Couples and families in small flats want one piece of furniture for a living-room wall. It should hold books and ornaments on view, keep other things shut away from dust, and give papers a drawer. We need a bookcase cabinet with open spaces, doors and two drawers, delivered assembled. Its surfaces should survive knocks and be repairable at home.

It stands on hard, mopped floors that are seldom level, against masonry walls with skirtings up to 25 mm thick. Rooms range from 40 to 65 % relative humidity. Children pull on open drawers, and some users have stiff fingers.

The maker is a small joinery with a welding bench. It can't pay for moulds or dies, and its cutting machine reaches the work only from above.

| Need | Target or limit |
| --- | --- |
| Volume | 300 a year |
| Works cost | 450 euros at most |
| Width | 1,000 mm at most |
| Wall to front of handles, shut | 550 mm at most |
| Height, with anything fixed to it | 2,100 mm at most |
| Mass, empty | 70 kg at most |
| Book space | 2.7 m of shelf, at least 1 m of it behind doors |
| Clear size of each book space | 350 mm high, 320 mm deep |
| Book load | 20 kg on any 450 mm; lasting sag 1 mm at most |
| Each drawer | 10 kg; opens 250 mm or more; survives a 200 N tug at full travel |
| Force to open any front | 30 N at most |
| Finger room behind grips | 18 mm or more |
| Gaps round shut fronts | 1 to 5 mm all year |
| Clear height underneath, for cleaning | 100 mm or more |
| Uneven floor | 4 mm taken up |
| Forward pull, empty, all fronts open | 300 N at 1.6 m without tipping |
| Sideways push at the top, loaded | 300 N without loosening |

---

**What the loads ask for**

Seven book spaces at 20 kg and two drawers at 10 kg make 160 kg of contents. The forward pull is 300 N × 1.6 m = 480 Nm. Humidity from 40 to 65 % changes the moisture of wood by about 4 points. At 0.2 % a point, a solid board moves 0.8 % across its grain.

**Dividing 2.7 m of books**

1. *Two columns of four spaces.* The cabinet is 900 wide, 406 deep and 1,800 high, and each space is 426 wide and 397 high. Seven book spaces give 2.98 m. Three have doors (1.28 m); two would give only 0.85 m. The eighth space holds both drawers.

   The alternative is one column. The height limit allows five levels, one of them for drawers, so the other four need shelves 675 long. Such a shelf, 16 thick, carries 300 N and sags 5 × 300 × 675³ / (384 × 10,000 × 136,500) = 0.9 mm. Creep roughly doubles that, so it fails. At 426 and 200 N the sag is 0.15 mm.

2. *Fixed shelves.* Shelves on loose pins could be moved, but they wouldn't tie the tall uprights together. Dowelled shelves do, and they keep the door openings true.

**Hardwood within 70 kg**

3. *Acacia, glued up from boards and stained walnut.* Solid panels and edges can be sanded and refinished after knocks; the doors' veneer bears only light sanding, so deep dents there need filler. Stained acacia gives the dark tone of walnut at a lower timber price, which serves the cost limit.

4. *One thickness, 16 mm.* The carcass panels hold about 0.060 m³. Stock of 20 mm would add a quarter of that, or 10 kg at 700 kg/m³, and bring 62 kg to 72 kg. In 16 mm, an 8 mm dowel hole 10.5 deep leaves 5.5 mm of wood.

5. *Grain running round the carcass.* Sides, top, bottom, divider and shelves all swell together in depth, by about 3 mm, so their joints aren't strained.

6. *A 6 mm veneered plywood back with 56 screws.* It stops the grid from leaning. A 300 N push spread over about 870 mm is 0.34 N/mm, or 52 N on each screw at a pitch of 150.

**Fronts that fit in winter and summer**

7. *Plywood doors, 420 × 391 × 16, with 3 mm gaps.* A solid door would swell 420 × 0.8 % = 3.4 mm and could jam. Plywood, lipped and veneered on both faces, keeps its width. The drawer fronts can be solid: each is 194 high and moves 1.6 mm.

8. *Bought sprung cup hinges.* They open to 95° and pull the door shut, so no catch is needed. A 35 mm cup in a bore 12.5 deep leaves 3.5 mm of door. A small block behind the free edge stops the door flush. The hinge arms reach 60 behind the door, and this sets the depth of the carcass: 400 would leave 318 for books, 2 short even before the wood shrinks, so it is 406.

9. *Bought ball slides, 300 long.* Their 300 mm of travel exceeds the 278 mm inside length of the drawer. The pair is rated for 45 kg. The drawer leaves 12.95 mm a side, the middle of the slide's range of 12.7 to 13.2.

10. *Drawer sides dovetailed into the front.* A tug pulls against the shape of the joint as well as its glue. The sides slide up from below into grooves that stop short of the front's upper edge.

11. *Full-length L-shaped pulls.* They can be hooked anywhere along the front. They stand 30 proud, with 20 mm behind the lip. One routed section serves doors and drawers.

**Standing on a wet, uneven floor**

12. *A welded steel base, 132 high.* A plinth would block cleaning, and panels run down to the floor would soak up mop water through their end grain. Legs of 15 mm square tube and rails of 13 mm leave 119 mm clear.

13. *A fifth leg under the divider.* The divider brings down half of each shelf's load and half of the drawers': 6 × 100 + 100 = 700 N, without its own weight. The two long rails and the bottom board alone would sag 700 × 870³ / (48 × 1.96 × 10⁹) = about 5 mm, or hand the load to the back's screws.

14. *Levelling feet.* The corner glides screw out by 5 mm. The middle foot is then run down to the floor and locked. Its base is 40 across because it carries the most.

15. *Slotted lugs.* Steel doesn't swell with the bottom board. The slots along the front and rear rails give each screw 2.9 mm either way in depth, against about 1.4 mm of movement there.

**Keeping it off the children**

16. *Two wall straps.* Weight can't do this job: a shut cabinet at the full 70 kg and 550 mm would resist with 70 × 9.81 × 0.275 = 189 Nm, against 480. With all fronts open and 10 kg in each drawer, ours resists with an estimated 50 Nm, still to be tested. Rising 15°, the straps share a backward pull of (480 − 50) / (1.8 − 0.341 × tan 15°) = 250 N. Hard against a wall they rise about 55°, and the same sum gives 327 N, or about 285 N along each strap. Each is rated for 1 kN. They reach 41 mm behind the back, past the skirting.

**Making**

- Carcass panels: boards glued up, sanded to thickness, then cut, rebated and bored on the router; end holes bored in a jig. Stopped rebates keep the cutter's round corners.
- Shelves: sawn to length, ends bored in a jig.
- Back and doors: routed from plywood.
- Drawer fronts and sides: routed. Drawer backs and bottoms, and door stops: sawn.
- Pulls: routed strip, cut to length.
- Base: S235 tube sawn square, MIG welded and powder coated. Rails have vent holes, because welding closes their ends.
- Bought: hinges, slides, feet, nuts, straps, dowels, screws, washers and plugs.

**Assembly**

1. Weld the base with its lugs and nuts, coat it, then fit the feet.
2. Dowel and glue the bottom and shelves to the divider, add the sides, then the top. Clamp square.
3. Glue and screw in the door stops.
4. Slide the drawer sides up into the fronts, push in the bottoms, then fit the backs and pulls. Glue the door pulls.
5. Sand, stain and lacquer.
6. Screw on the back, then the base.
7. Fit slides and drawers, then hinges and doors. Set the gaps.
8. Screw the straps to the top. They are fixed to the wall on delivery.

**Check against the brief**

| Target | Verdict |
| --- | --- |
| Width | Met: 900 mm |
| Wall to handles | Met: 477 mm with the straps at this reach |
| Height | Met: 1,851 mm with straps; about 1,910 mm hard against a wall |
| Mass | Met: 62 kg |
| Book space | Met: 2.98 m, 1.28 m behind doors |
| Clear size | Met: 385 mm high under a door stop. Behind the hinge arms the depth is 406 − 6 − 16 − 60 = 324 mm, less 3 for shrinkage = 321 mm; elsewhere 384 mm behind a door |
| Book load and sag | Met by calculation: about 0.3 mm with creep |
| Drawer load and travel | Met: slides rated 45 kg a pair; 300 mm |
| 200 N tug | To be tested; it rests on the slides' end stops |
| Opening force | To be tested; it depends on hinge springs and slide detents |
| Finger room | Met: 20 mm |
| Gaps | Doors met: 3 mm, and the hinges adjust sideways. Drawers not shown: swelling alone gives 1.4 to 4.6 mm, which leaves 0.4 mm for errors in fronts and slides. Their tolerances have to be worked out before release |
| Clear height | Met: 119 mm |
| Uneven floor | Met: 5 mm |
| Forward pull | To be tested, with the straps in a sound wall |
| Sideways push | To be tested; 52 N a screw |
| Cost | Not costed: materials, bought parts and labour have yet to be added up against 450 euros. Stained acacia, one panel thickness, stock tube, bought fittings and no moulds or dies serve it |
| Volume | About six a week, which suits routing and jigs; the shop hours for each aren't worked out yet |

**Trade-offs I accept**

- The cabinet isn't safe until it is strapped. So the crew that delivers it fixes both straps to the wall, not the buyer. What this adds to the delivery price has still to be worked out. The plugs supplied suit masonry only.
- Back screws stand as little as 6.5 mm from the plywood's edge, because a 16 mm panel has no room for more.
- Drawer fronts can't be adjusted on their boxes, so the slides must be placed accurately.
- Shelves have a left and a right end, because their dowels are staggered.
- It must be emptied before it is moved. Dragged full, the middle foot may see 515 N sideways, an estimate. Over 16 mm from its ball to the lock nut, that bends the M8 stud with about 310 MPa, and more if the foot is run further out. A grade 4.6 stud yields at 240 MPa, and this foot's grade isn't stated. So the point stays open: the supplier must confirm a strong enough grade, or the stud must be thicker.

design.py (build123d, millimetres) builds the pieces and their assembly, and ends with product, the parts list, where each made piece names the folder of its shop programs. Its other words: bodies: what moves as one, the first standing still; joins: how the copies of a body hold; joints: a tree, each at 0 in the pose drawn; stops: copies that meet at the end of a range; order: each copy with the way it comes from, and how far; show: about six seconds of the product at work; carries: the load of its use; yearly: how many are made in a year; spec: the ratings, loads, sizes and flows of such a product. Part 1 of 2:

FILE: design.py
"""Bookcase cabinet: eight cubbies, three inset doors and two drawers, on a welded steel base."""

from math import cos, radians, sin, tan

from build123d import *


# Carcass. The top lies over the sides, the bottom between them. The grain runs round it, so all panels swell alike in depth.
# Wide panels are glued up from boards; each is drawn as one solid
WOOD = "acacia"
STAIN = "#4c3226 walnut"
WIDTH, DEPTH, HEIGHT = 900, 406, 1800
BASE_H = 132
PANEL = 16
ROWS = 4
EASE = 1.5  # radius of the outer edges; the others are broken by sanding
FIT = 0.2  # play in glued grooves
CUTTER_R = 3  # left in the ends of stopped grooves
LEFT, RIGHT = -1, 1
INNER_X = WIDTH / 2 - PANEL
FLOOR_Z = BASE_H + PANEL
INNER_H = HEIGHT - PANEL - FLOOR_Z
SIDE_H, BOTTOM_Z = INNER_H + PANEL, -PANEL / 2
ROW_PITCH = SIDE_H / ROWS
CUBBY_W, CUBBY_H = INNER_X - PANEL / 2, ROW_PITCH - PANEL
CUBBY_X = (INNER_X + PANEL / 2) / 2
ROW_Z = [row * ROW_PITCH + CUBBY_H / 2 for row in range(ROWS)]  # middles of the cubbies, above their lowest floor
SHELF_Z = [row * ROW_PITCH - PANEL / 2 for row in range(1, ROWS)]
UPRIGHT_X = [-INNER_X - PANEL / 2, 0, INNER_X + PANEL / 2]

# Dowels
DOWEL_D, DOWEL_L, DOWEL_IN_FACE = 8, 30, 10
DOWEL_Y = [40, 200, 360]
FACE_BORE, END_BORE = 10.5, 22
STAGGER = 8  # the holes from the divider's two faces pass each other

# Veneered plywood back: it lies in rebates of the sides and the top, and over the edges of the other panels
PLY = 6
REBATE, BACK_PLAY = 12, 0.5
LAP = REBATE - BACK_PLAY
TOP_REBATE_L = 2 * (INNER_X + 2 * CUTTER_R)
INNER_D = DEPTH - PLY
BACK_SCREW_IN = 5  # from the inner faces of the sides and the top
RIM_SCREWS, GRID_SCREWS = [-150, 0, 150], [-100, 100]  # from the middle of a cubby's edge: round the carcass, and inside it
RIM_X = [hand * CUBBY_X + step for hand in (LEFT, RIGHT) for step in RIM_SCREWS]
RIM_Z, GRID_Z = ([z + step for z in ROW_Z for step in steps] for steps in (RIM_SCREWS, GRID_SCREWS))

# Screws (diameter, length) and their pilot holes (diameter, depth)
BACK_SCREW, BACK_PILOT = (3, 20), (2.1, 15)  # these pilots are bored through the fitted plywood; they are listed with each panel
STOP_SCREW, STOP_PILOT = (3, 25), (2.1, 13.5)
HINGE_SCREW, HINGE_PILOT = (3.5, 16), (2.5, 13.5)
SLIDE_SCREW, SLIDE_PILOT = (4, 14), (2.8, 13)
DRAWER_SCREW, DRAWER_PILOT = (3.5, 10), (2.5, 9)
STRAP_SCREW, STRAP_PILOT = (4, 14), (2.8, 13)
BASE_SCREW, BASE_PILOT = (4.2, 16), (3, 13)
WALL_SCREW, WALL_PLUG = (4, 40), (6, 30)
SCREW_PLAY = 0.5

# Two anti-tip straps tie the top to the wall. They reach 40 behind the back, over any skirting; on a nearer wall the eyes sit higher
STRAP_W, STRAP_T, STRAP_PLATE_L, WEBBING_L, WEBBING_SLOPE = 25, 2, 45, 100, 15
STRAP_SCREWS_Y = [-12, 12]
STRAPS = [(hand * CUBBY_X, DEPTH - 80) for hand in (LEFT, RIGHT)]
STRAP_SCREWS = [(x, y + dy) for x, y in STRAPS for dy in STRAP_SCREWS_Y]
EYE_Y, EYE_Z = STRAP_PLATE_L / 2 + WEBBING_L * cos(radians(WEBBING_SLOPE)), STRAP_W / 2 + WEBBING_L * sin(radians(WEBBING_SLOPE))

# Doors, pulls and stops
# A door is 15 plywood, lipped with solid wood and veneered on both faces, so it keeps its width and stays flat; it is drawn as one solid
GAP = 3
FRONT_W, DOOR_H = CUBBY_W - 2 * GAP, CUBBY_H - 2 * GAP
DOORS = [(LEFT, 3, 85), (RIGHT, 2, 90), (LEFT, 0, 87)]  # hinged side, row, how far it stands open
PULL_OUT, PULL_STEM, PULL_LIP_W, PULL_LIP_T = 30, 9, 15, 10
PULL_INSET = 32  # from the door's free edge, and from the upper drawer's top edge
PULL_LET_IN = 5
STOP_L, STOP_D, STOP_H = 64, 20, 12
STOP_X = {LEFT: -44, RIGHT: 62}
STOP_SCREWS_X = [-16, 16]

# Standard 35 mm inset cup hinge: x from the carcass side, y from the shut door's back
HINGE_Z = [-117, 117]
HINGE_OPEN = 95
CUP_D, CUP_DEPTH, CUP_BORE, CUP_X = 35, 11.5, 12.5, 26.5
CUP_PLAY = 0.5
CUP_SCREWS = [(32.5, -24), (32.5, 24)]
FLANGE_L, FLANGE_W, FLANGE_T = 62, 24, 3
PLATE_SCREWS = [(37, -16), (37, 16)]
PLATE_T, ARM_W = 5, 14
PIN_X, PIN_Y, PIN_D = 11.8, -8.6, 2
FITTING_HOLE = 4.2

# Standard 45 x 300 ball slide: x from the carcass panel, y from its front end
SLIDE_L, RAIL_T, RAIL_HOLE, BALL_D, BALL_X = 300, 1.2, 4.5, 4.4, 7.6
SLIDE_GAP = 12.7 + 0.25  # the slide takes 12.7 to 13.2: the drawer is made to the middle
OUTER_H, MIDDLE_H, INNER_RAIL_H = 45, 35, 25
OUTER_BALL_Z = (OUTER_H + MIDDLE_H) / 4 - RAIL_T / 2
INNER_BALL_Z = (MIDDLE_H + INNER_RAIL_H) / 4 - RAIL_T / 2
MIDDLE_TRAVEL, INNER_TRAVEL = 120, 180
OUTER_FLANGE_X, MIDDLE_WEB_X, MIDDLE_FLANGE_X, INNER_FLANGE_X = 10.9, 3.4, 11.3, 5.2
BUMPER, TAB = 3, 2  # the end stops
MIDDLE_L = SLIDE_L - BUMPER
INNER_L = MIDDLE_L - TAB
OUTER_SCREWS_Y, INNER_SCREWS_Y = [37, 165, 261], [28, 112, 206]
RAIL_SLOT = 5  # the end screws shift in slots as the panel swells
SLIDE_SETBACK, SLIDE_Z = 2, 85  # from the back and the lower edge of the drawer front
OUTER_HEAD, INNER_HEAD = SLIDE_SCREW[0] / 2, DRAWER_SCREW[0] / 2  # heights of the screw heads

# Drawers
DRAWER_OUT = 255
MIDDLE_OUT = DRAWER_OUT - INNER_TRAVEL
FRONT_H = (CUBBY_H - 3 * GAP) / 2
DRAWER_Z = [GAP + FRONT_H + GAP, GAP]  # lower edges of the upper and the lower front
BOX_T, BOX_L, BOX_Z = 12, SLIDE_L, 10
BOX_H = FRONT_H - BOX_Z
BOX_X = CUBBY_W / 2 - SLIDE_GAP - BOX_T  # inner faces of the sides
GROOVE = 6  # depth of grooves and housings
DOVETAIL_D, DOVETAIL_ANGLE, DOVETAIL_DEPTH = 10, 14, 7  # the sides slide up into stopped dovetail grooves of the front
DOVETAIL_MOUTH = DOVETAIL_D - 2 * DOVETAIL_DEPTH * tan(radians(DOVETAIL_ANGLE))
TAIL_NECK, TAIL_L, TAIL_H = DOVETAIL_MOUTH - FIT, DOVETAIL_DEPTH - 0.5, BOX_H - 14  # the tail leaves room for glue at its tip
DOVETAIL_X = [hand * (BOX_X + BOX_T / 2) for hand in (LEFT, RIGHT)]
BOX_FLOOR_Z, BOX_FLOOR_PLAY = 11, 0.5  # middle of the bottom's groove, and the play at each edge
PLY_GROOVE = PLY + 0.5  # plywood comes up to 0.4 over
BOX_BACK_Y = BOX_L - 10 - BOX_T
BOX_FLOOR_IN = GROOVE - BOX_FLOOR_PLAY  # how far the bottom reaches into the front and the sides
BOX_FLOOR_W = 2 * (BOX_X + BOX_FLOOR_IN)
BOX_BACK_Z = BOX_FLOOR_Z - PLY_GROOVE / 2 + PLY  # the back stands on the bottom, which is screwed up into it
FLOOR_SCREWS = [(x, BOX_BACK_Y + BOX_T / 2) for x in (-65, 65)]

# Base of square tube; the rails stand back a little from the faces of the legs
LEG, TUBE, TUBE_R = 15, 13, 2
FOOT_D, FOOT_AF, FOOT_H = 13, 12, 6
TUBE_WALL = 1.5
STUD_D, STUD_PITCH, STUD_L = 8, 1.25, 20  # the levelling feet screw into nuts that are welded to the legs' ends
NUT_W, NUT_H = 14, 6.5  # DIN 928 M8; the weld fills the step to the leg's faces
LEG_Z = FOOT_H + NUT_H
LEG_X, LEG_Y = WIDTH / 2 - LEG / 2, [LEG / 2, DEPTH - LEG / 2]
LEG_L = BASE_H - LEG_Z
MIDDLE_LEG_Y = 250  # a fifth leg on a cross rail carries the divider, and so half of the load, on a wider foot
SWIVEL_D, SWIVEL_H, SWIVEL_AF, SWIVEL_HEX, SWIVEL_BALL, SWIVEL_BALL_Z = 40, 21, 10, 5, 12, -12  # standard M8 levelling foot
LOCK_NUT_AF, LOCK_NUT_H = 13, 4  # ISO 4035 M8
MIDDLE_NUT_Z = SWIVEL_H + LOCK_NUT_H + 4  # this foot can be set both ways: it is run down to the floor once the corners are level
LONG_RAIL_L, SHORT_RAIL_L = WIDTH - 2 * LEG, DEPTH - 2 * LEG
RAIL_IN = (LEG + TUBE) / 2  # inner faces of the long rails
VENT_D, VENT_Z = 3, 60  # lets the air out of a rail as it is welded shut
LUG_W, LUG_L, LUG_T, LUG_R = 30, 30, 3, 6
LUG_SCREW_Y, LUG_SLOT = 18, (10, 6)  # the slots take up the welding's errors and let the bottom swell in depth
WASHER_D, WASHER_HOLE, WASHER_T = 16, 4.3, 1.2  # M4 penny washer: it covers the slot wherever the screw stands
LUG_X = [-330, -110, 110, 330]
LUGS = ([Location((x, RAIL_IN, 0)) for x in LUG_X] + [Location((x, DEPTH - RAIL_IN, 0), 180) for x in LUG_X]
        + [Location((hand * TUBE / 2, DEPTH / 2, 0), -hand * 90) for hand in (LEFT, RIGHT)])
BASE_SCREWS = [(lug * Pos(0, LUG_SCREW_Y)).position for lug in LUGS]

UP, DOWN, FRONT, REAR = (0, 0, 1), (0, 0, -1), (0, -1, 0), (0, 1, 0)
FROM_FRONT = (Align.CENTER, Align.MIN, Align.MIN)


def facing(points, way):
    """Places on a face that looks the given way."""
    return [Plane(point, z_dir=way).location for point in points]


def bores(points, way, d, depth):
    """Cylinders that reach into a face that looks the given way."""
    with BuildPart() as holes:
        with Locations(*facing(points, way)):
            Cylinder(d / 2, depth, align=(Align.CENTER, Align.CENTER, Align.MAX))
    return holes.part


def face_dowels(x, way, levels):
    """The dowel holes in an upright's face, for the level panels that end on it."""
    return bores([(x, y - way * STAGGER, z) for y in DOWEL_Y for z in levels], (way, 0, 0), DOWEL_D, FACE_BORE)


def end_dowels(x, z, way):
    """The dowel holes in an upright's end."""
    return bores([(x, y, z) for y in DOWEL_Y], way, DOWEL_D, END_BORE)


def slide_pilots(x, way):
    return bores([(x, PANEL + SLIDE_SETBACK + y, z + SLIDE_Z) for y in OUTER_SCREWS_Y for z in DRAWER_Z], (way, 0, 0), *SLIDE_PILOT)


def stop_pilots(x, z):
    return bores([(x + dx, PANEL + STOP_D / 2, z) for dx in STOP_SCREWS_X], DOWN, *STOP_PILOT)


def side(hand):
    """Origin on the front edge of the inner face, level with the lowest floor."""
    with BuildPart() as panel:
        with Locations((hand * PANEL / 2, 0, -PANEL)):
            Box(PANEL, DEPTH, SIDE_H, align=FROM_FRONT)
        fillet(panel.edges().filter_by(Axis.Z).group_by(Axis.X)[0 if hand == LEFT else -1], EASE)
        with Locations((hand * REBATE / 2, INNER_D, -PANEL)):
            Box(REBATE, PLY, SIDE_H, align=FROM_FRONT, mode=Mode.SUBTRACT)
        add([face_dowels(0, -hand, [BOTTOM_Z, *SHELF_Z]), end_dowels(hand * PANEL / 2, INNER_H, UP)], mode=Mode.SUBTRACT)
        add(bores([(hand * BACK_SCREW_IN, INNER_D, z) for z in RIM_Z], REAR, *BACK_PILOT), mode=Mode.SUBTRACT)
        hinges = [ROW_Z[row] + z for at, row, _ in DOORS if at == hand for z in HINGE_Z]
        add(bores([(0, PANEL + y, z + dz) for z in hinges for y, dz in PLATE_SCREWS], (-hand, 0, 0), *HINGE_PILOT), mode=Mode.SUBTRACT)
        if hand == RIGHT:
            add(slide_pilots(0, -hand), mode=Mode.SUBTRACT)
    return panel.part


def make_left_side():
    return side(LEFT)


def make_right_side():
    return side(RIGHT)


def make_divider():
    with BuildPart() as panel:
        Box(PANEL, INNER_D, INNER_H, align=FROM_FRONT)
        add([face_dowels(way * PANEL / 2, way, SHELF_Z) for way in (LEFT, RIGHT)], mode=Mode.SUBTRACT)
        add([end_dowels(0, 0, DOWN), end_dowels(0, INNER_H, UP)], mode=Mode.SUBTRACT)
        add(slide_pilots(PANEL / 2, RIGHT), mode=Mode.SUBTRACT)
        add(bores([(0, INNER_D, z) for z in GRID_Z], REAR, *BACK_PILOT), mode=Mode.SUBTRACT)
    return panel.part


def make_top():
    """Its inner face lies on z = 0."""
    with BuildPart() as panel:
        Box(WIDTH, DEPTH, PANEL, align=FROM_FRONT)
        fillet(panel.edges().filter_by(Axis.Z) + panel.edges().group_by(Axis.Z)[-1], EASE)
        with BuildSketch():  # stopped rebate
            with Locations((0, DEPTH)):
                RectangleRounded(TOP_REBATE_L, 2 * PLY, CUTTER_R)
        extrude(amount=REBATE, mode=Mode.SUBTRACT)
        add(bores([(x, y, 0) for x in UPRIGHT_X for y in DOWEL_Y], DOWN, DOWEL_D, FACE_BORE), mode=Mode.SUBTRACT)
        add(bores([(x, INNER_D, BACK_SCREW_IN) for x in RIM_X], REAR, *BACK_PILOT), mode=Mode.SUBTRACT)
        add(stop_pilots(STOP_X[LEFT], 0), mode=Mode.SUBTRACT)
        add(bores([(x, y, PANEL) for x, y in STRAP_SCREWS], UP, *STRAP_PILOT), mode=Mode.SUBTRACT)
    return panel.part


def level_panel(length, screws_x):
    """A board that is dowelled between two uprights, with the back screwed to its edge."""
    with BuildPart() as panel:
        Box(length, INNER_D, PANEL, align=(Align.CENTER, Align.MIN, Align.CENTER))
        for end in (LEFT, RIGHT):
            add(bores([(end * length / 2, y + end * STAGGER, 0) for y in DOWEL_Y], (end, 0, 0), DOWEL_D, END_BORE), mode=Mode.SUBTRACT)
        add(bores([(x, INNER_D, 0) for x in screws_x], REAR, *BACK_PILOT), mode=Mode.SUBTRACT)
    return panel.part


def make_bottom():
    with BuildPart() as panel:
        add(level_panel(2 * INNER_X, RIM_X))
        add(bores([(0, y, PANEL / 2) for y in DOWEL_Y], UP, DOWEL_D, FACE_BORE), mode=Mode.SUBTRACT)
        add(bores([(p.X, p.Y, -PANEL / 2) for p in BASE_SCREWS], DOWN, *BASE_PILOT), mode=Mode.SUBTRACT)
    return panel.part


def make_shelf():
    return level_panel(CUBBY_W, GRID_SCREWS)


def stop_shelf(hand):
    """A shelf above a door: it carries the stop."""
    with BuildPart() as panel:
        add(make_shelf())
        add(stop_pilots(STOP_X[hand] - hand * CUBBY_X, -PANEL / 2), mode=Mode.SUBTRACT)
    return panel.part


def make_left_stop_shelf():
    return stop_shelf(LEFT)


def make_right_stop_shelf():
    return stop_shelf(RIGHT)


BACK_SCREWS = ([(hand * (INNER_X + BACK_SCREW_IN), z) for hand in (LEFT, RIGHT) for z in RIM_Z]
               + [(x, z) for x in RIM_X for z in (BOTTOM_Z, INNER_H + BACK_SCREW_IN)] + [(0, z) for z in GRID_Z]
               + [(hand * CUBBY_X + x, z) for hand in (LEFT, RIGHT) for x in GRID_SCREWS for z in SHELF_Z])


def make_back():
    """Its upper corners are notched round the ends of the top"""
    with BuildPart() as panel:
        with BuildSketch(Plane.XZ) as outline:
            with Locations((0, BACK_PLAY - PANEL)):
                Rectangle(2 * (INNER_X + LAP), SIDE_H - 2 * BACK_PLAY, align=(Align.CENTER, Align.MIN))
            Rectangle(2 * INNER_X, INNER_H + LAP, align=(Align.CENTER, Align.MIN))
            fillet(outline.vertices().group_by(Axis.Y)[1].sort_by(Axis.X)[1:3], CUTTER_R)
        extrude(amount=-PLY)
        with Locations(*facing([(x, PLY, z) for x, z in BACK_SCREWS], REAR)):
            CounterSinkHole((BACK_SCREW[0] + SCREW_PLAY) / 2, BACK_SCREW[0], counter_sink_angle=90)
    return panel.part


def make_door_stop():
    with BuildPart() as block:
        Box(STOP_L, STOP_D, STOP_H, align=FROM_FRONT)
        with Locations(*facing([(x, STOP_D / 2, 0) for x in STOP_SCREWS_X], DOWN)):
            CounterSinkHole((STOP_SCREW[0] + SCREW_PLAY) / 2, STOP_SCREW[0], counter_sink_angle=90)
    return block.part


DOOR_PULL_X = GAP + FRONT_W - PULL_INSET


def make_door():
    """Veneer upright; x runs from the carcass side, and the back lies on y = 0."""
    with BuildPart() as door:
        with Locations((CUBBY_W / 2, -PANEL / 2, 0)):
            Box(FRONT_W, PANEL, DOOR_H)
        fillet(door.edges().filter_by(Plane.XZ), EASE)
        with Locations((DOOR_PULL_X - PULL_STEM / 2, -PANEL, 0)):
            Box(PULL_STEM + FIT, 2 * PULL_LET_IN, DOOR_H, mode=Mode.SUBTRACT)
        add(bores([(CUP_X, 0, z) for z in HINGE_Z], REAR, CUP_D, CUP_BORE), mode=Mode.SUBTRACT)
        add(bores([(x, 0, z + dz) for z in HINGE_Z for x, dz in CUP_SCREWS], REAR, *HINGE_PILOT), mode=Mode.SUBTRACT)
    return door.part


def pull(length):
    """A routed strip of L section, standing out from y = 0, with its lip toward -x."""
    with BuildPart() as strip:
        with BuildSketch() as section:
            with Locations((0, -PULL_OUT)):
                Rectangle(PULL_STEM, PULL_OUT + PULL_LET_IN, align=(Align.MAX, Align.MIN))
                Rectangle(PULL_LIP_W, PULL_LIP_T, align=(Align.MAX, Align.MIN))
            fillet([v for v in section.vertices() if v.X < -PULL_STEM - EASE or v.Y < EASE - PULL_OUT], EASE)
        extrude(amount=length / 2, both=True)
    return strip.part


def make_door_pull():
    return pull(DOOR_H)


def make_drawer_pull():
    return pull(FRONT_W)


PULL_Z = [FRONT_H - PULL_INSET, FRONT_H]  # upper faces of the upper and the lower drawer's pull
FLOOR_GROOVE_L = BOX_FLOOR_W + 2 * CUTTER_R


def dovetail(neck, length, height):
    """An upright tail or its groove: it widens from y = 0 toward the front, and its upper end is round."""
    tip = neck / 2 + length * tan(radians(DOVETAIL_ANGLE))
    with BuildPart() as tail:
        with BuildSketch(Plane.XY.offset(height)):
            Polygon((0, 0), (0, -length), (tip, -length), (neck / 2, 0), align=None)
        revolve(axis=Axis((0, 0, height), FRONT), revolution_arc=180)
        extrude(tail.faces().filter_by(Plane.XY), amount=height, dir=DOWN)
    return tail.part


def drawer_front(pull_z):
    """Grain level; origin at the middle of the lower back edge."""
    with BuildPart() as front:
        with Locations((0, -PANEL, 0)):
            Box(FRONT_W, PANEL, FRONT_H, align=FROM_FRONT)
        fillet(front.edges().group_by(Axis.Y)[0], EASE)
        with Locations((0, -PANEL, pull_z - PULL_STEM / 2)):
            Box(FRONT_W, 2 * PULL_LET_IN, PULL_STEM + FIT, mode=Mode.SUBTRACT)
        groove = dovetail(DOVETAIL_MOUTH, DOVETAIL_DEPTH, BOX_Z + TAIL_H)
        with Locations(*[(x, 0, 0) for x in DOVETAIL_X]):
            add(groove, mode=Mode.SUBTRACT)
        with BuildSketch(Plane.XZ):  # stopped groove for the bottom
            with Locations((0, BOX_Z + BOX_FLOOR_Z)):
                RectangleRounded(FLOOR_GROOVE_L, PLY_GROOVE, CUTTER_R)
        extrude(amount=GROOVE, mode=Mode.SUBTRACT)
    return front.part


def make_upper_drawer_front():
    return drawer_front(PULL_Z[0])


def make_lower_drawer_front():
    return drawer_front(PULL_Z[1])


def drawer_side(hand):
    """Origin at the lower corner of the inner face, on the shoulder of the tail."""
    tail = dovetail(TAIL_NECK, TAIL_L, TAIL_H)
    with BuildPart() as board:
        with Locations((hand * BOX_T / 2, 0, 0)):
            Box(BOX_T, BOX_L, BOX_H, align=FROM_FRONT)
            add(tail)
        with Locations((0, 0, BOX_FLOOR_Z)):
            Box(2 * GROOVE, 2 * BOX_L, PLY_GROOVE, mode=Mode.SUBTRACT)
        with Locations((0, BOX_BACK_Y + BOX_T / 2, BOX_H / 2)):  # housing for the back
            Box(2 * GROOVE, BOX_T + FIT, BOX_H, mode=Mode.SUBTRACT)
        add(bores([(hand * BOX_T, SLIDE_SETBACK + y, SLIDE_Z - BOX_Z) for y in INNER_SCREWS_Y], (hand, 0, 0), *DRAWER_PILOT), mode=Mode.SUBTRACT)
    return board.part


def make_left_drawer_side():
    return drawer_side(LEFT)


def make_right_drawer_side():
    return drawer_side(RIGHT)


def make_drawer_back():
    with BuildPart() as board:
        Box(2 * (BOX_X + GROOVE), BOX_T, BOX_H - BOX_BACK_Z, align=FROM_FRONT)
        add(bores([(x, BOX_T / 2, 0) for x, _ in FLOOR_SCREWS], DOWN, *BACK_PILOT), mode=Mode.SUBTRACT)
    return board.part

def make_drawer_bottom():
    """Its underside lies on z = 0, the back of the drawer front on y = 0."""
    with BuildPart() as sheet:
        with Locations((0, -BOX_FLOOR_IN, 0)):
            Box(BOX_FLOOR_W, BOX_FLOOR_IN + BOX_L, PLY, align=FROM_FRONT)
        with Locations(*facing(FLOOR_SCREWS, DOWN)):
            CounterSinkHole((BACK_SCREW[0] + SCREW_PLAY) / 2, BACK_SCREW[0], counter_sink_angle=90)
    return sheet.part

def tube(size, length, vented=False):
    with BuildPart() as bar:
        with BuildSketch():
            RectangleRounded(size, size, TUBE_R)
            RectangleRounded(size - 2 * TUBE_WALL, size - 2 * TUBE_WALL, TUBE_R - TUBE_WALL, mode=Mode.SUBTRACT)
        extrude(amount=length)
        if vented:
            add(bores([(0, size / 2, VENT_Z)], REAR, VENT_D, size / 2), mode=Mode.SUBTRACT)
    return bar.part


def make_leg():
    return tube(LEG, LEG_L)


def make_middle_leg():
    return tube(LEG, BASE_H - TUBE - MIDDLE_NUT_Z - NUT_H)


def make_long_rail():
    return tube(TUBE, LONG_RAIL_L, vented=True)


def make_short_rail():
    return tube(TUBE, SHORT_RAIL_L, vented=True)


def make_cross_rail():
    return tube(TUBE, DEPTH - 2 * RAIL_IN, vented=True)


def make_lug():
    with BuildPart() as lug:
        with BuildSketch() as outline:
            Rectangle(LUG_W, LUG_L, align=(Align.CENTER, Align.MIN))
            fillet(outline.vertices().group_by(Axis.Y)[-1], LUG_R)
            with Locations((0, LUG_SCREW_Y)):
                SlotOverall(*LUG_SLOT, rotation=90, mode=Mode.SUBTRACT)
        extrude(amount=LUG_T)
    return lug.part


# Bought parts

def make_weld_nut():
    with BuildPart() as nut:
        with BuildSketch():
            RectangleRounded(NUT_W, NUT_W, 1.5)
        extrude(amount=NUT_H)
        Hole(STUD_D / 2)
    return nut.part


def make_lock_nut():
    with BuildPart() as nut:
        with BuildSketch():
            RegularPolygon(LOCK_NUT_AF / 2, 6, major_radius=False)
        extrude(amount=LOCK_NUT_H)
        Hole(STUD_D / 2)
    return nut.part


def make_foot():
    """Six flats on its round head take a spanner."""
    with BuildPart() as foot:
        Cylinder(FOOT_D / 2, FOOT_H, align=(Align.CENTER, Align.CENTER, Align.MAX))
        fillet(foot.edges().sort_by(Axis.Z)[0], 1)
        with BuildSketch():
            RegularPolygon(FOOT_AF / 2, 6, major_radius=False)
        extrude(amount=-FOOT_H, mode=Mode.INTERSECT)
        Cylinder(STUD_D / 2, STUD_L, align=(Align.CENTER, Align.CENTER, Align.MIN))
    return foot.part


def make_middle_foot_stud():
    """Origin on top of its hexagon."""
    with BuildPart() as stud:
        Cylinder(STUD_D / 2, STUD_L, align=(Align.CENTER, Align.CENTER, Align.MIN))
        chamfer(stud.edges().sort_by(Axis.Z)[-1], 0.6 * STUD_PITCH)
        with BuildSketch():
            RegularPolygon(SWIVEL_AF / 2, 6, major_radius=False)
        extrude(amount=-SWIVEL_HEX)
        with Locations((0, 0, SWIVEL_BALL_Z)):
            Sphere(SWIVEL_BALL / 2)
            Cylinder(3.5, -SWIVEL_HEX - SWIVEL_BALL_Z, align=(Align.CENTER, Align.CENTER, Align.MIN))
    return stud.part


def make_middle_foot_base():
    """Its socket closes over the stud's ball."""
    r, floor, top = SWIVEL_D / 2, -SWIVEL_H, SWIVEL_BALL_Z + 2.9
    with BuildPart() as base:
        with BuildSketch(Plane.XZ) as section:
            Polygon((0, floor), (r, floor), (r, floor + 3.6), (10.2, top - 2.4), (8.6, top), (0, top), align=None)
            fillet(section.vertices().group_by(Axis.X)[-1].sort_by(Axis.Y)[-1], 1.4)
        revolve(axis=Axis.Z)
        with Locations((0, 0, SWIVEL_BALL_Z)):
            Sphere(SWIVEL_BALL / 2 + 0.1, mode=Mode.SUBTRACT)
    return base.part


def make_washer():
    with BuildPart() as washer:
        Cylinder(WASHER_D / 2, WASHER_T, align=(Align.CENTER, Align.CENTER, Align.MIN))
        fillet(washer.edges().filter_by(GeomType.CIRCLE).sort_by(Axis.Z)[-1], 0.2 * WASHER_T)
        Hole(WASHER_HOLE / 2)
    return washer.part


def make_wall_strap():
    """Webbing, taut between a plate on the top and an eye on the wall; it is drawn as one stiff piece"""
    edge, rise, web = STRAP_PLATE_L / 2, EYE_Z - STRAP_W / 2, STRAP_T / 2
    with BuildPart() as strap:
        with BuildSketch():
            RectangleRounded(STRAP_W, STRAP_PLATE_L, 2)
        extrude(amount=STRAP_T)
        with BuildSketch(Plane.YZ):
            Polygon((edge, 0), (EYE_Y, rise), (EYE_Y, rise + web), (edge, web), align=None)
        extrude(amount=STRAP_W / 2 - 2, both=True)
        with BuildSketch(Plane.XZ.offset(-EYE_Y)):
            with Locations((0, EYE_Z)):
                Circle(STRAP_W / 2)
                Rectangle(STRAP_W, STRAP_W / 2, align=(Align.CENTER, Align.MAX))
        extrude(amount=-STRAP_T)
        with Locations(*[(0, y, STRAP_T) for y in STRAP_SCREWS_Y], *facing([(0, EYE_Y, EYE_Z)], FRONT)):
            CounterSinkHole(RAIL_HOLE / 2, STRAP_SCREW[0], depth=STRAP_T, counter_sink_angle=90)
    return strap.part


def make_wall_plug():
    """Its slits and barbs are left off"""
    with BuildPart() as plug:
        Cylinder(WALL_PLUG[0] / 2, WALL_PLUG[1], align=(Align.CENTER, Align.CENTER, Align.MAX))
        chamfer(plug.edges().sort_by(Axis.Z)[0], 0.8)
        Hole(STRAP_PILOT[0] / 2)
    return plug.part


def make_dowel():
    """Its glue flutes are left off"""
    with BuildPart() as dowel:
        Cylinder(DOWEL_D / 2, DOWEL_L)
        chamfer(dowel.edges().filter_by(GeomType.CIRCLE), 1)
    return dowel.part


def make_wood_screw(d, length):
    with BuildPart() as screw:
        with BuildSketch(Plane.XZ):
            Polygon((0, 0), (0, -length), (0.15, -length), (d / 2, 1.2 * d - length), (d / 2, -d / 2), (d, 0), align=None)
        revolve(axis=Axis.Z)
        for turn in (0, 90):  # cross recess
            Box(d, d / 5, d / 2, rotation=(0, 0, turn), mode=Mode.SUBTRACT)
    return screw.part


def make_pan_screw(d, length):
    with BuildPart() as screw:
        with BuildSketch(Plane.XZ):
            Polygon((0, 3.5), (0, -length), (0.4, -length), (d / 2, 0.8 * d - length), (d / 2, 0), (4, 0), (4, 2), (2.6, 3.5), align=None)
        revolve(axis=Axis.Z)
    return screw.part


def make_hinge_arm():
    """Mounting plate and cranked arm; the links are drawn as one finger on one pin"""
    with BuildPart() as arm:
        with BuildSketch(Plane.YZ):
            with Locations((PLATE_SCREWS[0][0], 0)):
                SlotOverall(46, 14, rotation=90)
        extrude(amount=PLATE_T)
        with Locations(*facing([(PLATE_T, y, z) for y, z in PLATE_SCREWS], (1, 0, 0))):
            CounterSinkHole(FITTING_HOLE / 2, HINGE_SCREW[0], counter_sink_angle=90)
        with BuildSketch() as crank:
            Polygon((23, -10.5), (39, -10.5), (39, 8), (18, 26), (16, 60), (0, 60), (0, 20), (23, 3), align=None)
            fillet(crank.vertices().group_by(Axis.X)[-1], 2)
        extrude(amount=ARM_W / 2, both=True)
        with Locations(*facing([(18.5, y, 0) for y in (34, 52)], (1, 0, 0))):  # screws for side and depth
            Cylinder(3.2, 4)
        with BuildSketch():
            with Locations((PIN_X, -10.5)):
                Rectangle(12, 1.3, align=Align.MIN)
            with Locations((PIN_X, PIN_Y)):
                Circle(1.5)
                Circle(PIN_D / 2 + 0.03, mode=Mode.SUBTRACT)
        extrude(amount=3.8, both=True)
    return arm.part


def make_hinge_cup():
    with BuildPart() as cup:
        with BuildSketch(Plane.XZ):
            with Locations((CUP_SCREWS[0][0] + 2, 0)):
                RectangleRounded(FLANGE_W, FLANGE_L, 4)
        extrude(amount=-FLANGE_T)
        with Locations(*facing([(x, FLANGE_T, z) for x, z in CUP_SCREWS], REAR)):
            CounterSinkHole(FITTING_HOLE / 2, HINGE_SCREW[0], counter_sink_angle=90)
        add(bores([(CUP_X, 0, 0)], REAR, CUP_D - CUP_PLAY, CUP_DEPTH))
        add(bores([(CUP_X, FLANGE_T, 0)], REAR, CUP_D - CUP_PLAY - 1, FLANGE_T + CUP_DEPTH - 0.5), mode=Mode.SUBTRACT)
        with Locations((PIN_X, PIN_Y, 0)):
            Cylinder(PIN_D / 2, 15)
    return cup.part


def channel(height, web, lip, length):
    """A slide rail: its back lies on x = web and its flanges reach to x = lip."""
    with BuildPart() as rail:
        with BuildSketch(Plane.XZ.offset(-length)) as section:
            with Locations(((web + lip) / 2, 0)):
                Rectangle(abs(lip - web), height)
            fillet(section.vertices().group_by(Axis.X)[0 if web < lip else -1], 2 * RAIL_T)
            with Locations((lip, 0)):
                RectangleRounded(2 * (abs(lip - web) - RAIL_T), height - 2 * RAIL_T, RAIL_T, mode=Mode.SUBTRACT)
        extrude(amount=length)
    return rail.part


def ball_rows(z, d, end, length):
    """Two rows of balls, or their tracks, drawn as bars."""
    return bores([(BALL_X, end, -z), (BALL_X, end, z)], REAR, d, length)


def make_outer_rail():
    with BuildPart() as rail:
        add(channel(OUTER_H, 0, OUTER_FLANGE_X, SLIDE_L))
        add(ball_rows(OUTER_BALL_Z, BALL_D + 0.1, SLIDE_L, SLIDE_L), mode=Mode.SUBTRACT)
        add(ball_rows(OUTER_BALL_Z + 1, BALL_D - 1, TAB, TAB))  # the balls run against these tabs
        with Locations((OUTER_FLANGE_X / 2, SLIDE_L - BUMPER / 2, 0)):
            Box(OUTER_FLANGE_X, BUMPER, OUTER_H / 3)
        with Locations(*facing([(RAIL_T, OUTER_SCREWS_Y[1], 0)], (1, 0, 0))):
            CounterSinkHole(RAIL_HOLE / 2, OUTER_HEAD + RAIL_T, counter_sink_angle=90)
        for y in OUTER_SCREWS_Y[::2]:  # countersunk slots
            with BuildSketch(Plane.YZ.offset(RAIL_T)):
                with Locations((y, 0)):
                    SlotCenterToCenter(RAIL_SLOT, 2 * (OUTER_HEAD + RAIL_T))
            extrude(amount=-RAIL_T, taper=45, mode=Mode.SUBTRACT)
            with BuildSketch(Plane.YZ):
                with Locations((y, 0)):
                    SlotCenterToCenter(RAIL_SLOT, RAIL_HOLE)
            extrude(amount=RAIL_T, mode=Mode.SUBTRACT)
    return rail.part


def make_middle_rail():
    with BuildPart() as rail:
        add(channel(MIDDLE_H, MIDDLE_WEB_X, MIDDLE_FLANGE_X, MIDDLE_L))
        with BuildSketch(Plane.YZ):  # a window and holes that let the screws through
            with Locations((INNER_SCREWS_Y[-1] - INNER_TRAVEL, 0)):
                RectangleRounded(22, 11, 2)
            with Locations(*[(y + MIDDLE_OUT, 0) for y in OUTER_SCREWS_Y[:2]]):
                Circle(6)
        extrude(amount=SLIDE_GAP, mode=Mode.SUBTRACT)
        with Locations((BALL_X, MIDDLE_L - TAB / 2, 0)):  # the inner rail shuts on this tab
            Box(7, TAB, INNER_RAIL_H)
        add(ball_rows(OUTER_BALL_Z, BALL_D, MIDDLE_L, MIDDLE_L - TAB - MIDDLE_TRAVEL))
        row_end = INNER_L - TAB - INNER_TRAVEL
        add(ball_rows(INNER_BALL_Z, BALL_D, row_end, row_end - TAB))
    return rail.part


def make_inner_rail():
    with BuildPart() as rail:
        add(channel(INNER_RAIL_H, SLIDE_GAP, INNER_FLANGE_X, INNER_L))
        add(ball_rows(INNER_BALL_Z, BALL_D + 0.1, INNER_L, INNER_L), mode=Mode.SUBTRACT)
        add(ball_rows(INNER_BALL_Z - 1, BALL_D - 1, INNER_L, TAB))  # these tabs run against the balls
        with Locations(*facing([(SLIDE_GAP - RAIL_T, y, 0) for y in INNER_SCREWS_Y], (-1, 0, 0))):
            CounterSinkHole(RAIL_HOLE / 2, INNER_HEAD + RAIL_T, counter_sink_angle=90)
        with BuildSketch(Plane.YZ):  # spare holes, the release lever's window, and a fork that lets a screw through
            with Locations((44, 0), (128, 0)):
                Circle(RAIL_HOLE / 2)
            with Locations((98, 0)):
                SlotOverall(9, RAIL_HOLE, rotation=90)
            with Locations((156, 0)):
                RectangleRounded(26, 11, 2)
            with Locations((OUTER_SCREWS_Y[0] + DRAWER_OUT, 0)):
                Circle(6)
        extrude(amount=SLIDE_GAP, mode=Mode.SUBTRACT)
    return rail.part


# Places of the copies

def on_wall(hand, x, y, z):
    """A fitting on a cubby's left or right wall: its x points into the opening."""
    return Location((x, y, FLOOR_Z + z), (0, 0 if hand == LEFT else 180, 0))


CARCASS = Pos(0, 0, FLOOR_Z)
SHELVES = {"Shelf-1": (RIGHT, 0), "Shelf-2": (LEFT, 1), "Shelf-3": (RIGHT, 1), "Shelf-4": (LEFT, 2),
           "Left stop shelf-1": (LEFT, 0), "Right stop shelf-1": (RIGHT, 2)}
SHELF_AT = [CARCASS * Pos(hand * CUBBY_X, 0, SHELF_Z[level]) for hand, level in SHELVES.values()]
SIDES = {LEFT: "Left side-1", RIGHT: "Right side-1"}
UPRIGHTS = [SIDES[LEFT], "Divider-1", SIDES[RIGHT]]
DOWEL_OFFSET = DOWEL_L / 2 - DOWEL_IN_FACE
# Each dowel: the panel that ends on it, the panel whose face it enters, and its place
DOWELS = [(shelf, SIDES[hand] if end == hand else "Divider-1", at * Location((end * (CUBBY_W / 2 - DOWEL_OFFSET), y + end * STAGGER, 0), (0, 90, 0)))
          for (shelf, (hand, _)), at in zip(SHELVES.items(), SHELF_AT) for end in (LEFT, RIGHT) for y in DOWEL_Y]
DOWELS += [("Bottom-1", SIDES[end], CARCASS * Location((end * (INNER_X - DOWEL_OFFSET), y + end * STAGGER, BOTTOM_Z), (0, 90, 0)))
           for end in (LEFT, RIGHT) for y in DOWEL_Y]
DOWELS += [("Divider-1", "Bottom-1", CARCASS * Pos(0, y, DOWEL_OFFSET)) for y in DOWEL_Y]
DOWELS += [(upright, "Top-1", CARCASS * Pos(x, y, INNER_H - DOWEL_OFFSET)) for upright, x in zip(UPRIGHTS, UPRIGHT_X) for y in DOWEL_Y]
STOP_AT = [CARCASS * Pos(STOP_X[hand], PANEL, ROW_Z[row] + CUBBY_H / 2 - STOP_H) for hand, row, _ in DOORS]
SHUT_AT = [on_wall(hand, hand * INNER_X, PANEL, ROW_Z[row]) for hand, row, _ in DOORS]
DOOR_AT = [shut * Pos(PIN_X, PIN_Y) * Rot(0, 0, -angle) * Pos(-PIN_X, -PIN_Y) for shut, (_, _, angle) in zip(SHUT_AT, DOORS)]
ARM_AT = [at * Pos(0, 0, z) for at in SHUT_AT for z in HINGE_Z]
CUP_AT = [at * Pos(0, 0, z) for at in DOOR_AT for z in HINGE_Z]
DRAWER_AT = [CARCASS * Pos(CUBBY_X, PANEL - DRAWER_OUT, z) for z in DRAWER_Z]
SLIDE_AT = [on_wall(hand, CUBBY_X + hand * CUBBY_W / 2, PANEL + SLIDE_SETBACK, z + SLIDE_Z) for z in DRAWER_Z for hand in (LEFT, RIGHT)]
INNER_RAIL_AT = [at * Pos(0, -DRAWER_OUT) for at in SLIDE_AT]
BOX_FLOOR_AT = [at * Pos(0, 0, BOX_Z + BOX_BACK_Z - PLY) for at in DRAWER_AT]
EYE_AT = facing([(x, y + EYE_Y, HEIGHT + EYE_Z) for x, y in STRAPS], FRONT)
CORNERS = [(x, y) for x in (-LEG_X, LEG_X) for y in LEG_Y]
NUT_AT = [Pos(x, y, FOOT_H) for x, y in CORNERS] + [Pos(0, MIDDLE_LEG_Y, MIDDLE_NUT_Z)]
RAIL_Z = BASE_H - TUBE / 2

if __name__ == "__main__":
    shelf, dowel, stop, door, door_pull, drawer_pull = make_shelf(), make_dowel(), make_door_stop(), make_door(), make_door_pull(), make_drawer_pull()
    left_box, right_box, box_back, box_floor = make_left_drawer_side(), make_right_drawer_side(), make_drawer_back(), make_drawer_bottom()
    leg, long_rail, short_rail, lug = make_leg(), make_long_rail(), make_short_rail(), make_lug()
    nut, foot, washer, strap, plug = make_weld_nut(), make_foot(), make_washer(), make_wall_strap(), make_wall_plug()
    arm, cup, outer, middle, inner = make_hinge_arm(), make_hinge_cup(), make_outer_rail(), make_middle_rail(), make_inner_rail()
    back_screw, stop_screw, hinge_screw, slide_screw, drawer_screw, strap_screw, wall_screw = (
        make_wood_screw(*size) for size in (BACK_SCREW, STOP_SCREW, HINGE_SCREW, SLIDE_SCREW, DRAWER_SCREW, STRAP_SCREW, WALL_SCREW))
    base_screw = make_pan_screw(*BASE_SCREW)
    assembly = Compound(children=[
        CARCASS * Pos(0, 0, BOTTOM_Z) * make_bottom(),  # Bottom-1
        CARCASS * Pos(0, 0, INNER_H) * make_top(),  # Top-1
        CARCASS * Pos(-INNER_X, 0) * make_left_side(),  # Left side-1
        CARCASS * Pos(INNER_X, 0) * make_right_side(),  # Right side-1
        CARCASS * make_divider(),  # Divider-1
        *[at * shelf for at in SHELF_AT[:4]],  # Shelf
        SHELF_AT[4] * make_left_stop_shelf(),  # Left stop shelf-1
        SHELF_AT[5] * make_right_stop_shelf(),  # Right stop shelf-1
        *[at * dowel for _, _, at in DOWELS],  # Dowel
        CARCASS * Pos(0, INNER_D) * make_back(),  # Back-1
        *[CARCASS * at * back_screw for at in facing([(x, DEPTH, z) for x, z in BACK_SCREWS], REAR)],  # Back screw
        *[at * stop for at in STOP_AT],  # Door stop
        *[at * hole * stop_screw for at in STOP_AT for hole in facing([(x, STOP_D / 2, 0) for x in STOP_SCREWS_X], DOWN)],  # Stop screw
        *[at * door for at in DOOR_AT],  # Door
        *[at * Pos(DOOR_PULL_X, -PANEL) * door_pull for at in DOOR_AT],  # Door pull
        *[at * arm for at in ARM_AT],  # Hinge arm
        *[at * cup for at in CUP_AT],  # Hinge cup
        *[at * hole * hinge_screw for at in ARM_AT for hole in facing([(PLATE_T, y, z) for y, z in PLATE_SCREWS], (1, 0, 0))],  # Plate screw
        *[at * hole * hinge_screw for at in CUP_AT for hole in facing([(x, FLANGE_T, z) for x, z in CUP_SCREWS], REAR)],  # Cup screw
        DRAWER_AT[0] * make_upper_drawer_front(),  # Upper drawer front-1
        DRAWER_AT[1] * make_lower_drawer_front(),  # Lower drawer front-1
        *[at * Location((0, -PANEL, z), (0, -90, 0)) * drawer_pull for at, z in zip(DRAWER_AT, PULL_Z)],  # Drawer pull
        *[at * Pos(-BOX_X, 0, BOX_Z) * left_box for at in DRAWER_AT],  # Left drawer side
        *[at * Pos(BOX_X, 0, BOX_Z) * right_box for at in DRAWER_AT],  # Right drawer side
        *[at * Pos(0, BOX_BACK_Y, BOX_Z + BOX_BACK_Z) * box_back for at in DRAWER_AT],  # Drawer back
        *[at * box_floor for at in BOX_FLOOR_AT],  # Drawer bottom
        *[at * hole * back_screw for at in BOX_FLOOR_AT for hole in facing(FLOOR_SCREWS, DOWN)],  # Drawer bottom screw
        *[at * outer for at in SLIDE_AT],  # Outer rail
        *[at * Pos(0, -MIDDLE_OUT) * middle for at in SLIDE_AT],  # Middle rail
        *[at * inner for at in INNER_RAIL_AT],  # Inner rail
        *[at * hole * slide_screw for at in SLIDE_AT for hole in facing([(OUTER_HEAD, y, 0) for y in OUTER_SCREWS_Y], (1, 0, 0))],  # Slide screw

        *[at * hole * drawer_screw for at in INNER_RAIL_AT for hole in facing([(SLIDE_GAP - INNER_HEAD, y, 0) for y in INNER_SCREWS_Y], (-1, 0, 0))],  # Drawer screw
        *[Pos(x, y, LEG_Z) * leg for x, y in CORNERS],  # Leg
        NUT_AT[4] * Pos(0, 0, NUT_H) * make_middle_leg(),  # Middle leg-1
        *[Plane((-LONG_RAIL_L / 2, y, RAIL_Z), (0, 1, 0), (1, 0, 0)).location * long_rail for y in LEG_Y],  # Long rail
        *[Location((x, DEPTH - LEG, RAIL_Z), (90, 0, 0)) * short_rail for x in (-LEG_X, LEG_X)],  # Short rail

        Location((0, DEPTH - RAIL_IN, RAIL_Z), (90, 0, 0)) * make_cross_rail(),  # Cross rail-1
        *[Pos(0, 0, BASE_H - LUG_T) * at * lug for at in LUGS],  # Lug
        *[at * nut for at in NUT_AT],  # Weld nut
        *[at * foot for at in NUT_AT[:4]],  # Foot
        Pos(0, MIDDLE_LEG_Y, SWIVEL_H) * make_middle_foot_stud(),  # Middle foot stud-1
        Pos(0, MIDDLE_LEG_Y, SWIVEL_H) * make_middle_foot_base(),  # Middle foot base-1
        NUT_AT[4] * Pos(0, 0, -LOCK_NUT_H) * make_lock_nut(),  # Lock nut-1
        *[Pos(0, 0, BASE_H - LUG_T) * at * washer for at in facing(BASE_SCREWS, DOWN)],  # Washer
        *[Pos(0, 0, BASE_H - LUG_T - WASHER_T) * at * base_screw for at in facing(BASE_SCREWS, DOWN)],  # Base screw
        *[Pos(x, y, HEIGHT) * strap for x, y in STRAPS],  # Wall strap
        *[Pos(x, y, HEIGHT + STRAP_T) * strap_screw for x, y in STRAP_SCREWS],  # Strap screw
        *[at * Pos(0, 0, -STRAP_T) * plug for at in EYE_AT],  # Wall plug
        *[at * wall_screw for at in EYE_AT],  # Wall screw
    ])


# Bodies, joins, joints and the order of assembly

def copies(name, count, group=1):
    """The names of a piece's copies; with a group, those of the nth set of that many."""
    return [f"{name}-{(group - 1) * count + n + 1}" for n in range(count)]


def put(names, way, travel):
    return {"put": names, "from": way, "travel": travel}


def dowels_in(face, ends):
    """The dowels between a panel's face and the panels that end on it."""
    return [f"Dowel-{n + 1}" for n, dowel in enumerate(DOWELS) if dowel[1] == face and dowel[0] in ends]


def towards(at, way):
    """A direction of a placed piece, in the cabinet's frame."""
    return list((at * Pos(way)).position - at.position)


BASE_STEPS = [
    {"put": ["Cross rail-1"]},
    put(["Middle leg-1"], DOWN, 20),
    put(copies("Long rail", 2), UP, 20),
    put(copies("Leg", 4), DOWN, 140),
    put(copies("Short rail", 2), UP, 20),
    put(copies("Lug", len(LUGS)), UP, 20),
    put(copies("Weld nut", len(NUT_AT)), DOWN, 20),
    put(copies("Foot", 4), DOWN, 25),  # after the powder coat is cured and the threads are unplugged
    {"group": "middle foot", "steps": [{"put": ["Middle foot stud-1", "Middle foot base-1"]}, put(["Lock nut-1"], UP, 20)]},
    put(["@middle foot"], DOWN, 25),
]
CARCASS_STEPS = [{"put": ["Divider-1"]}, put(dowels_in("Bottom-1", UPRIGHTS), DOWN, 40), put(["Bottom-1"], DOWN, 40)]
for hand in (LEFT, RIGHT):
    shelves = [name for name, (at, _) in SHELVES.items() if at == hand]
    layers = (dowels_in("Divider-1", shelves), shelves, dowels_in(SIDES[hand], [*shelves, "Bottom-1"]), [SIDES[hand]])
    CARCASS_STEPS += [put(names, (hand, 0, 0), 40) for names in layers]
CARCASS_STEPS += [
    put(dowels_in("Top-1", UPRIGHTS), UP, 40), put(["Top-1"], UP, 40),
    put(copies("Door stop", 3), FRONT, 60), put(copies("Stop screw", 6), DOWN, 30),
]
bodies, joints, stops, joins, fronts = {"carcass": []}, [], [], [], []
doors_shut, drawers_shut = {}, {}

for n, (hand, row, angle) in enumerate(DOORS, 1):
    name, inward = f"door {n}", towards(DOOR_AT[n - 1], REAR)
    cups, arms = copies("Hinge cup", 2, n), copies("Hinge arm", 2, n)
    bodies[name] = [f"Door-{n}", f"Door pull-{n}", *cups, *copies("Cup screw", 4, n)]
    joins.append([f"Door pull-{n}", f"Door-{n}", "glue"])
    joints.append({"name": name, "type": "hinge", "on": "carcass", "moves": name, "at": (SHUT_AT[n - 1] * Pos(PIN_X, PIN_Y)).position,
                   "axis": [0, 0, hand], "range": [-angle, HINGE_OPEN - angle], "holds_by": [cups[0], arms[0]]})
    stops.append({"joint": name, "at": -angle, "between": [f"Door-{n}", f"Door stop-{n}"]})
    fronts += [{"group": name, "steps": [{"put": [f"Door-{n}"]}, put([f"Door pull-{n}"], [-v for v in inward], 20),
                                         put(cups + arms, inward, 40), put(copies("Cup screw", 4, n), inward, 20)]},
               put([f"@{name}"], FRONT, 120), {"put": copies("Plate screw", 4, n), "path": [[-hand * 80, 0, 0], [0, -500, 0]]}]
    doors_shut[name] = -angle

slides, drawers = [], []
for n, (name, front) in enumerate((("upper drawer", "Upper drawer front-1"), ("lower drawer", "Lower drawer front-1")), 1):
    left, right, back, floor = (f"{piece}-{n}" for piece in ("Left drawer side", "Right drawer side", "Drawer back", "Drawer bottom"))
    screws = copies("Drawer bottom screw", len(FLOOR_SCREWS), n)
    bodies[name] = [front, left, right, back, floor, *screws, f"Drawer pull-{n}", *copies("Inner rail", 2, n), *copies("Drawer screw", 6, n)]
    joins += [[a, b, "glue"] for a in (left, right) for b in (front, back)] + [[f"Drawer pull-{n}", front, "glue"]]
    steps = [{"put": [front]}, put([left, right], DOWN, 200), put([floor], REAR, 320), put([back], UP, 190),
             put(screws, DOWN, 30), put([f"Drawer pull-{n}"], FRONT, 20)]
    drawers += [{"group": name, "steps": steps}, put([f"@{name}"], FRONT, 320)]
    for k, hand in ((2 * n - 1, LEFT), (2 * n, RIGHT)):
        # The balls drag both middle rails along; here each has its own joint, and the drawer rides on the right one
        rail, run = f"middle rail {k}", {"type": "slide", "at": SLIDE_AT[k - 1].position, "axis": FRONT}
        bodies[rail] = [f"Middle rail-{k}"]
        joints.append({"name": rail, "on": "carcass", "moves": rail, "range": [-MIDDLE_OUT, MIDDLE_TRAVEL - MIDDLE_OUT], **run})
        slides += [put([f"{part} rail-{k}" for part in ("Outer", "Middle", "Inner")], FRONT, 330), put(copies("Slide screw", 3, k), (-hand, 0, 0), 30)]
        drawers.append(put(copies("Drawer screw", 3, k), (hand, 0, 0), 30))
        drawers_shut[rail] = -MIDDLE_OUT
    # The slides' detents, which hold the drawer shut, and their levers, which let it come right out, aren't drawn
    joints.append({"name": name, "on": rail, "moves": name, "range": [-INNER_TRAVEL, 0], **run})
    stops += [{"joint": name, "at": end, "between": [f"Inner rail-{k}", f"Middle rail-{k}"]} for end in (-INNER_TRAVEL, 0)]
    drawers_shut[name] = -INNER_TRAVEL

joins += [[f"Dowel-{n + 1}", panel, "glue"] for n, dowel in enumerate(DOWELS) for panel in dowel[:2]]
joins += [[end, face, "glue"] for end, face, _ in DOWELS[::len(DOWEL_Y)]]
joins += [[f"Door stop-{n}", panel, "glue"] for n, panel in enumerate(("Top-1", "Right stop shelf-1", "Left stop shelf-1"), 1)]
# MIG welds, ground flush where they show or meet the carcass; the lugs are welded from below
joins += [[f"Leg-{n + 1}", rail, "weld"] for n in range(4) for rail in (f"Long rail-{n % 2 + 1}", f"Short rail-{n // 2 + 1}")]
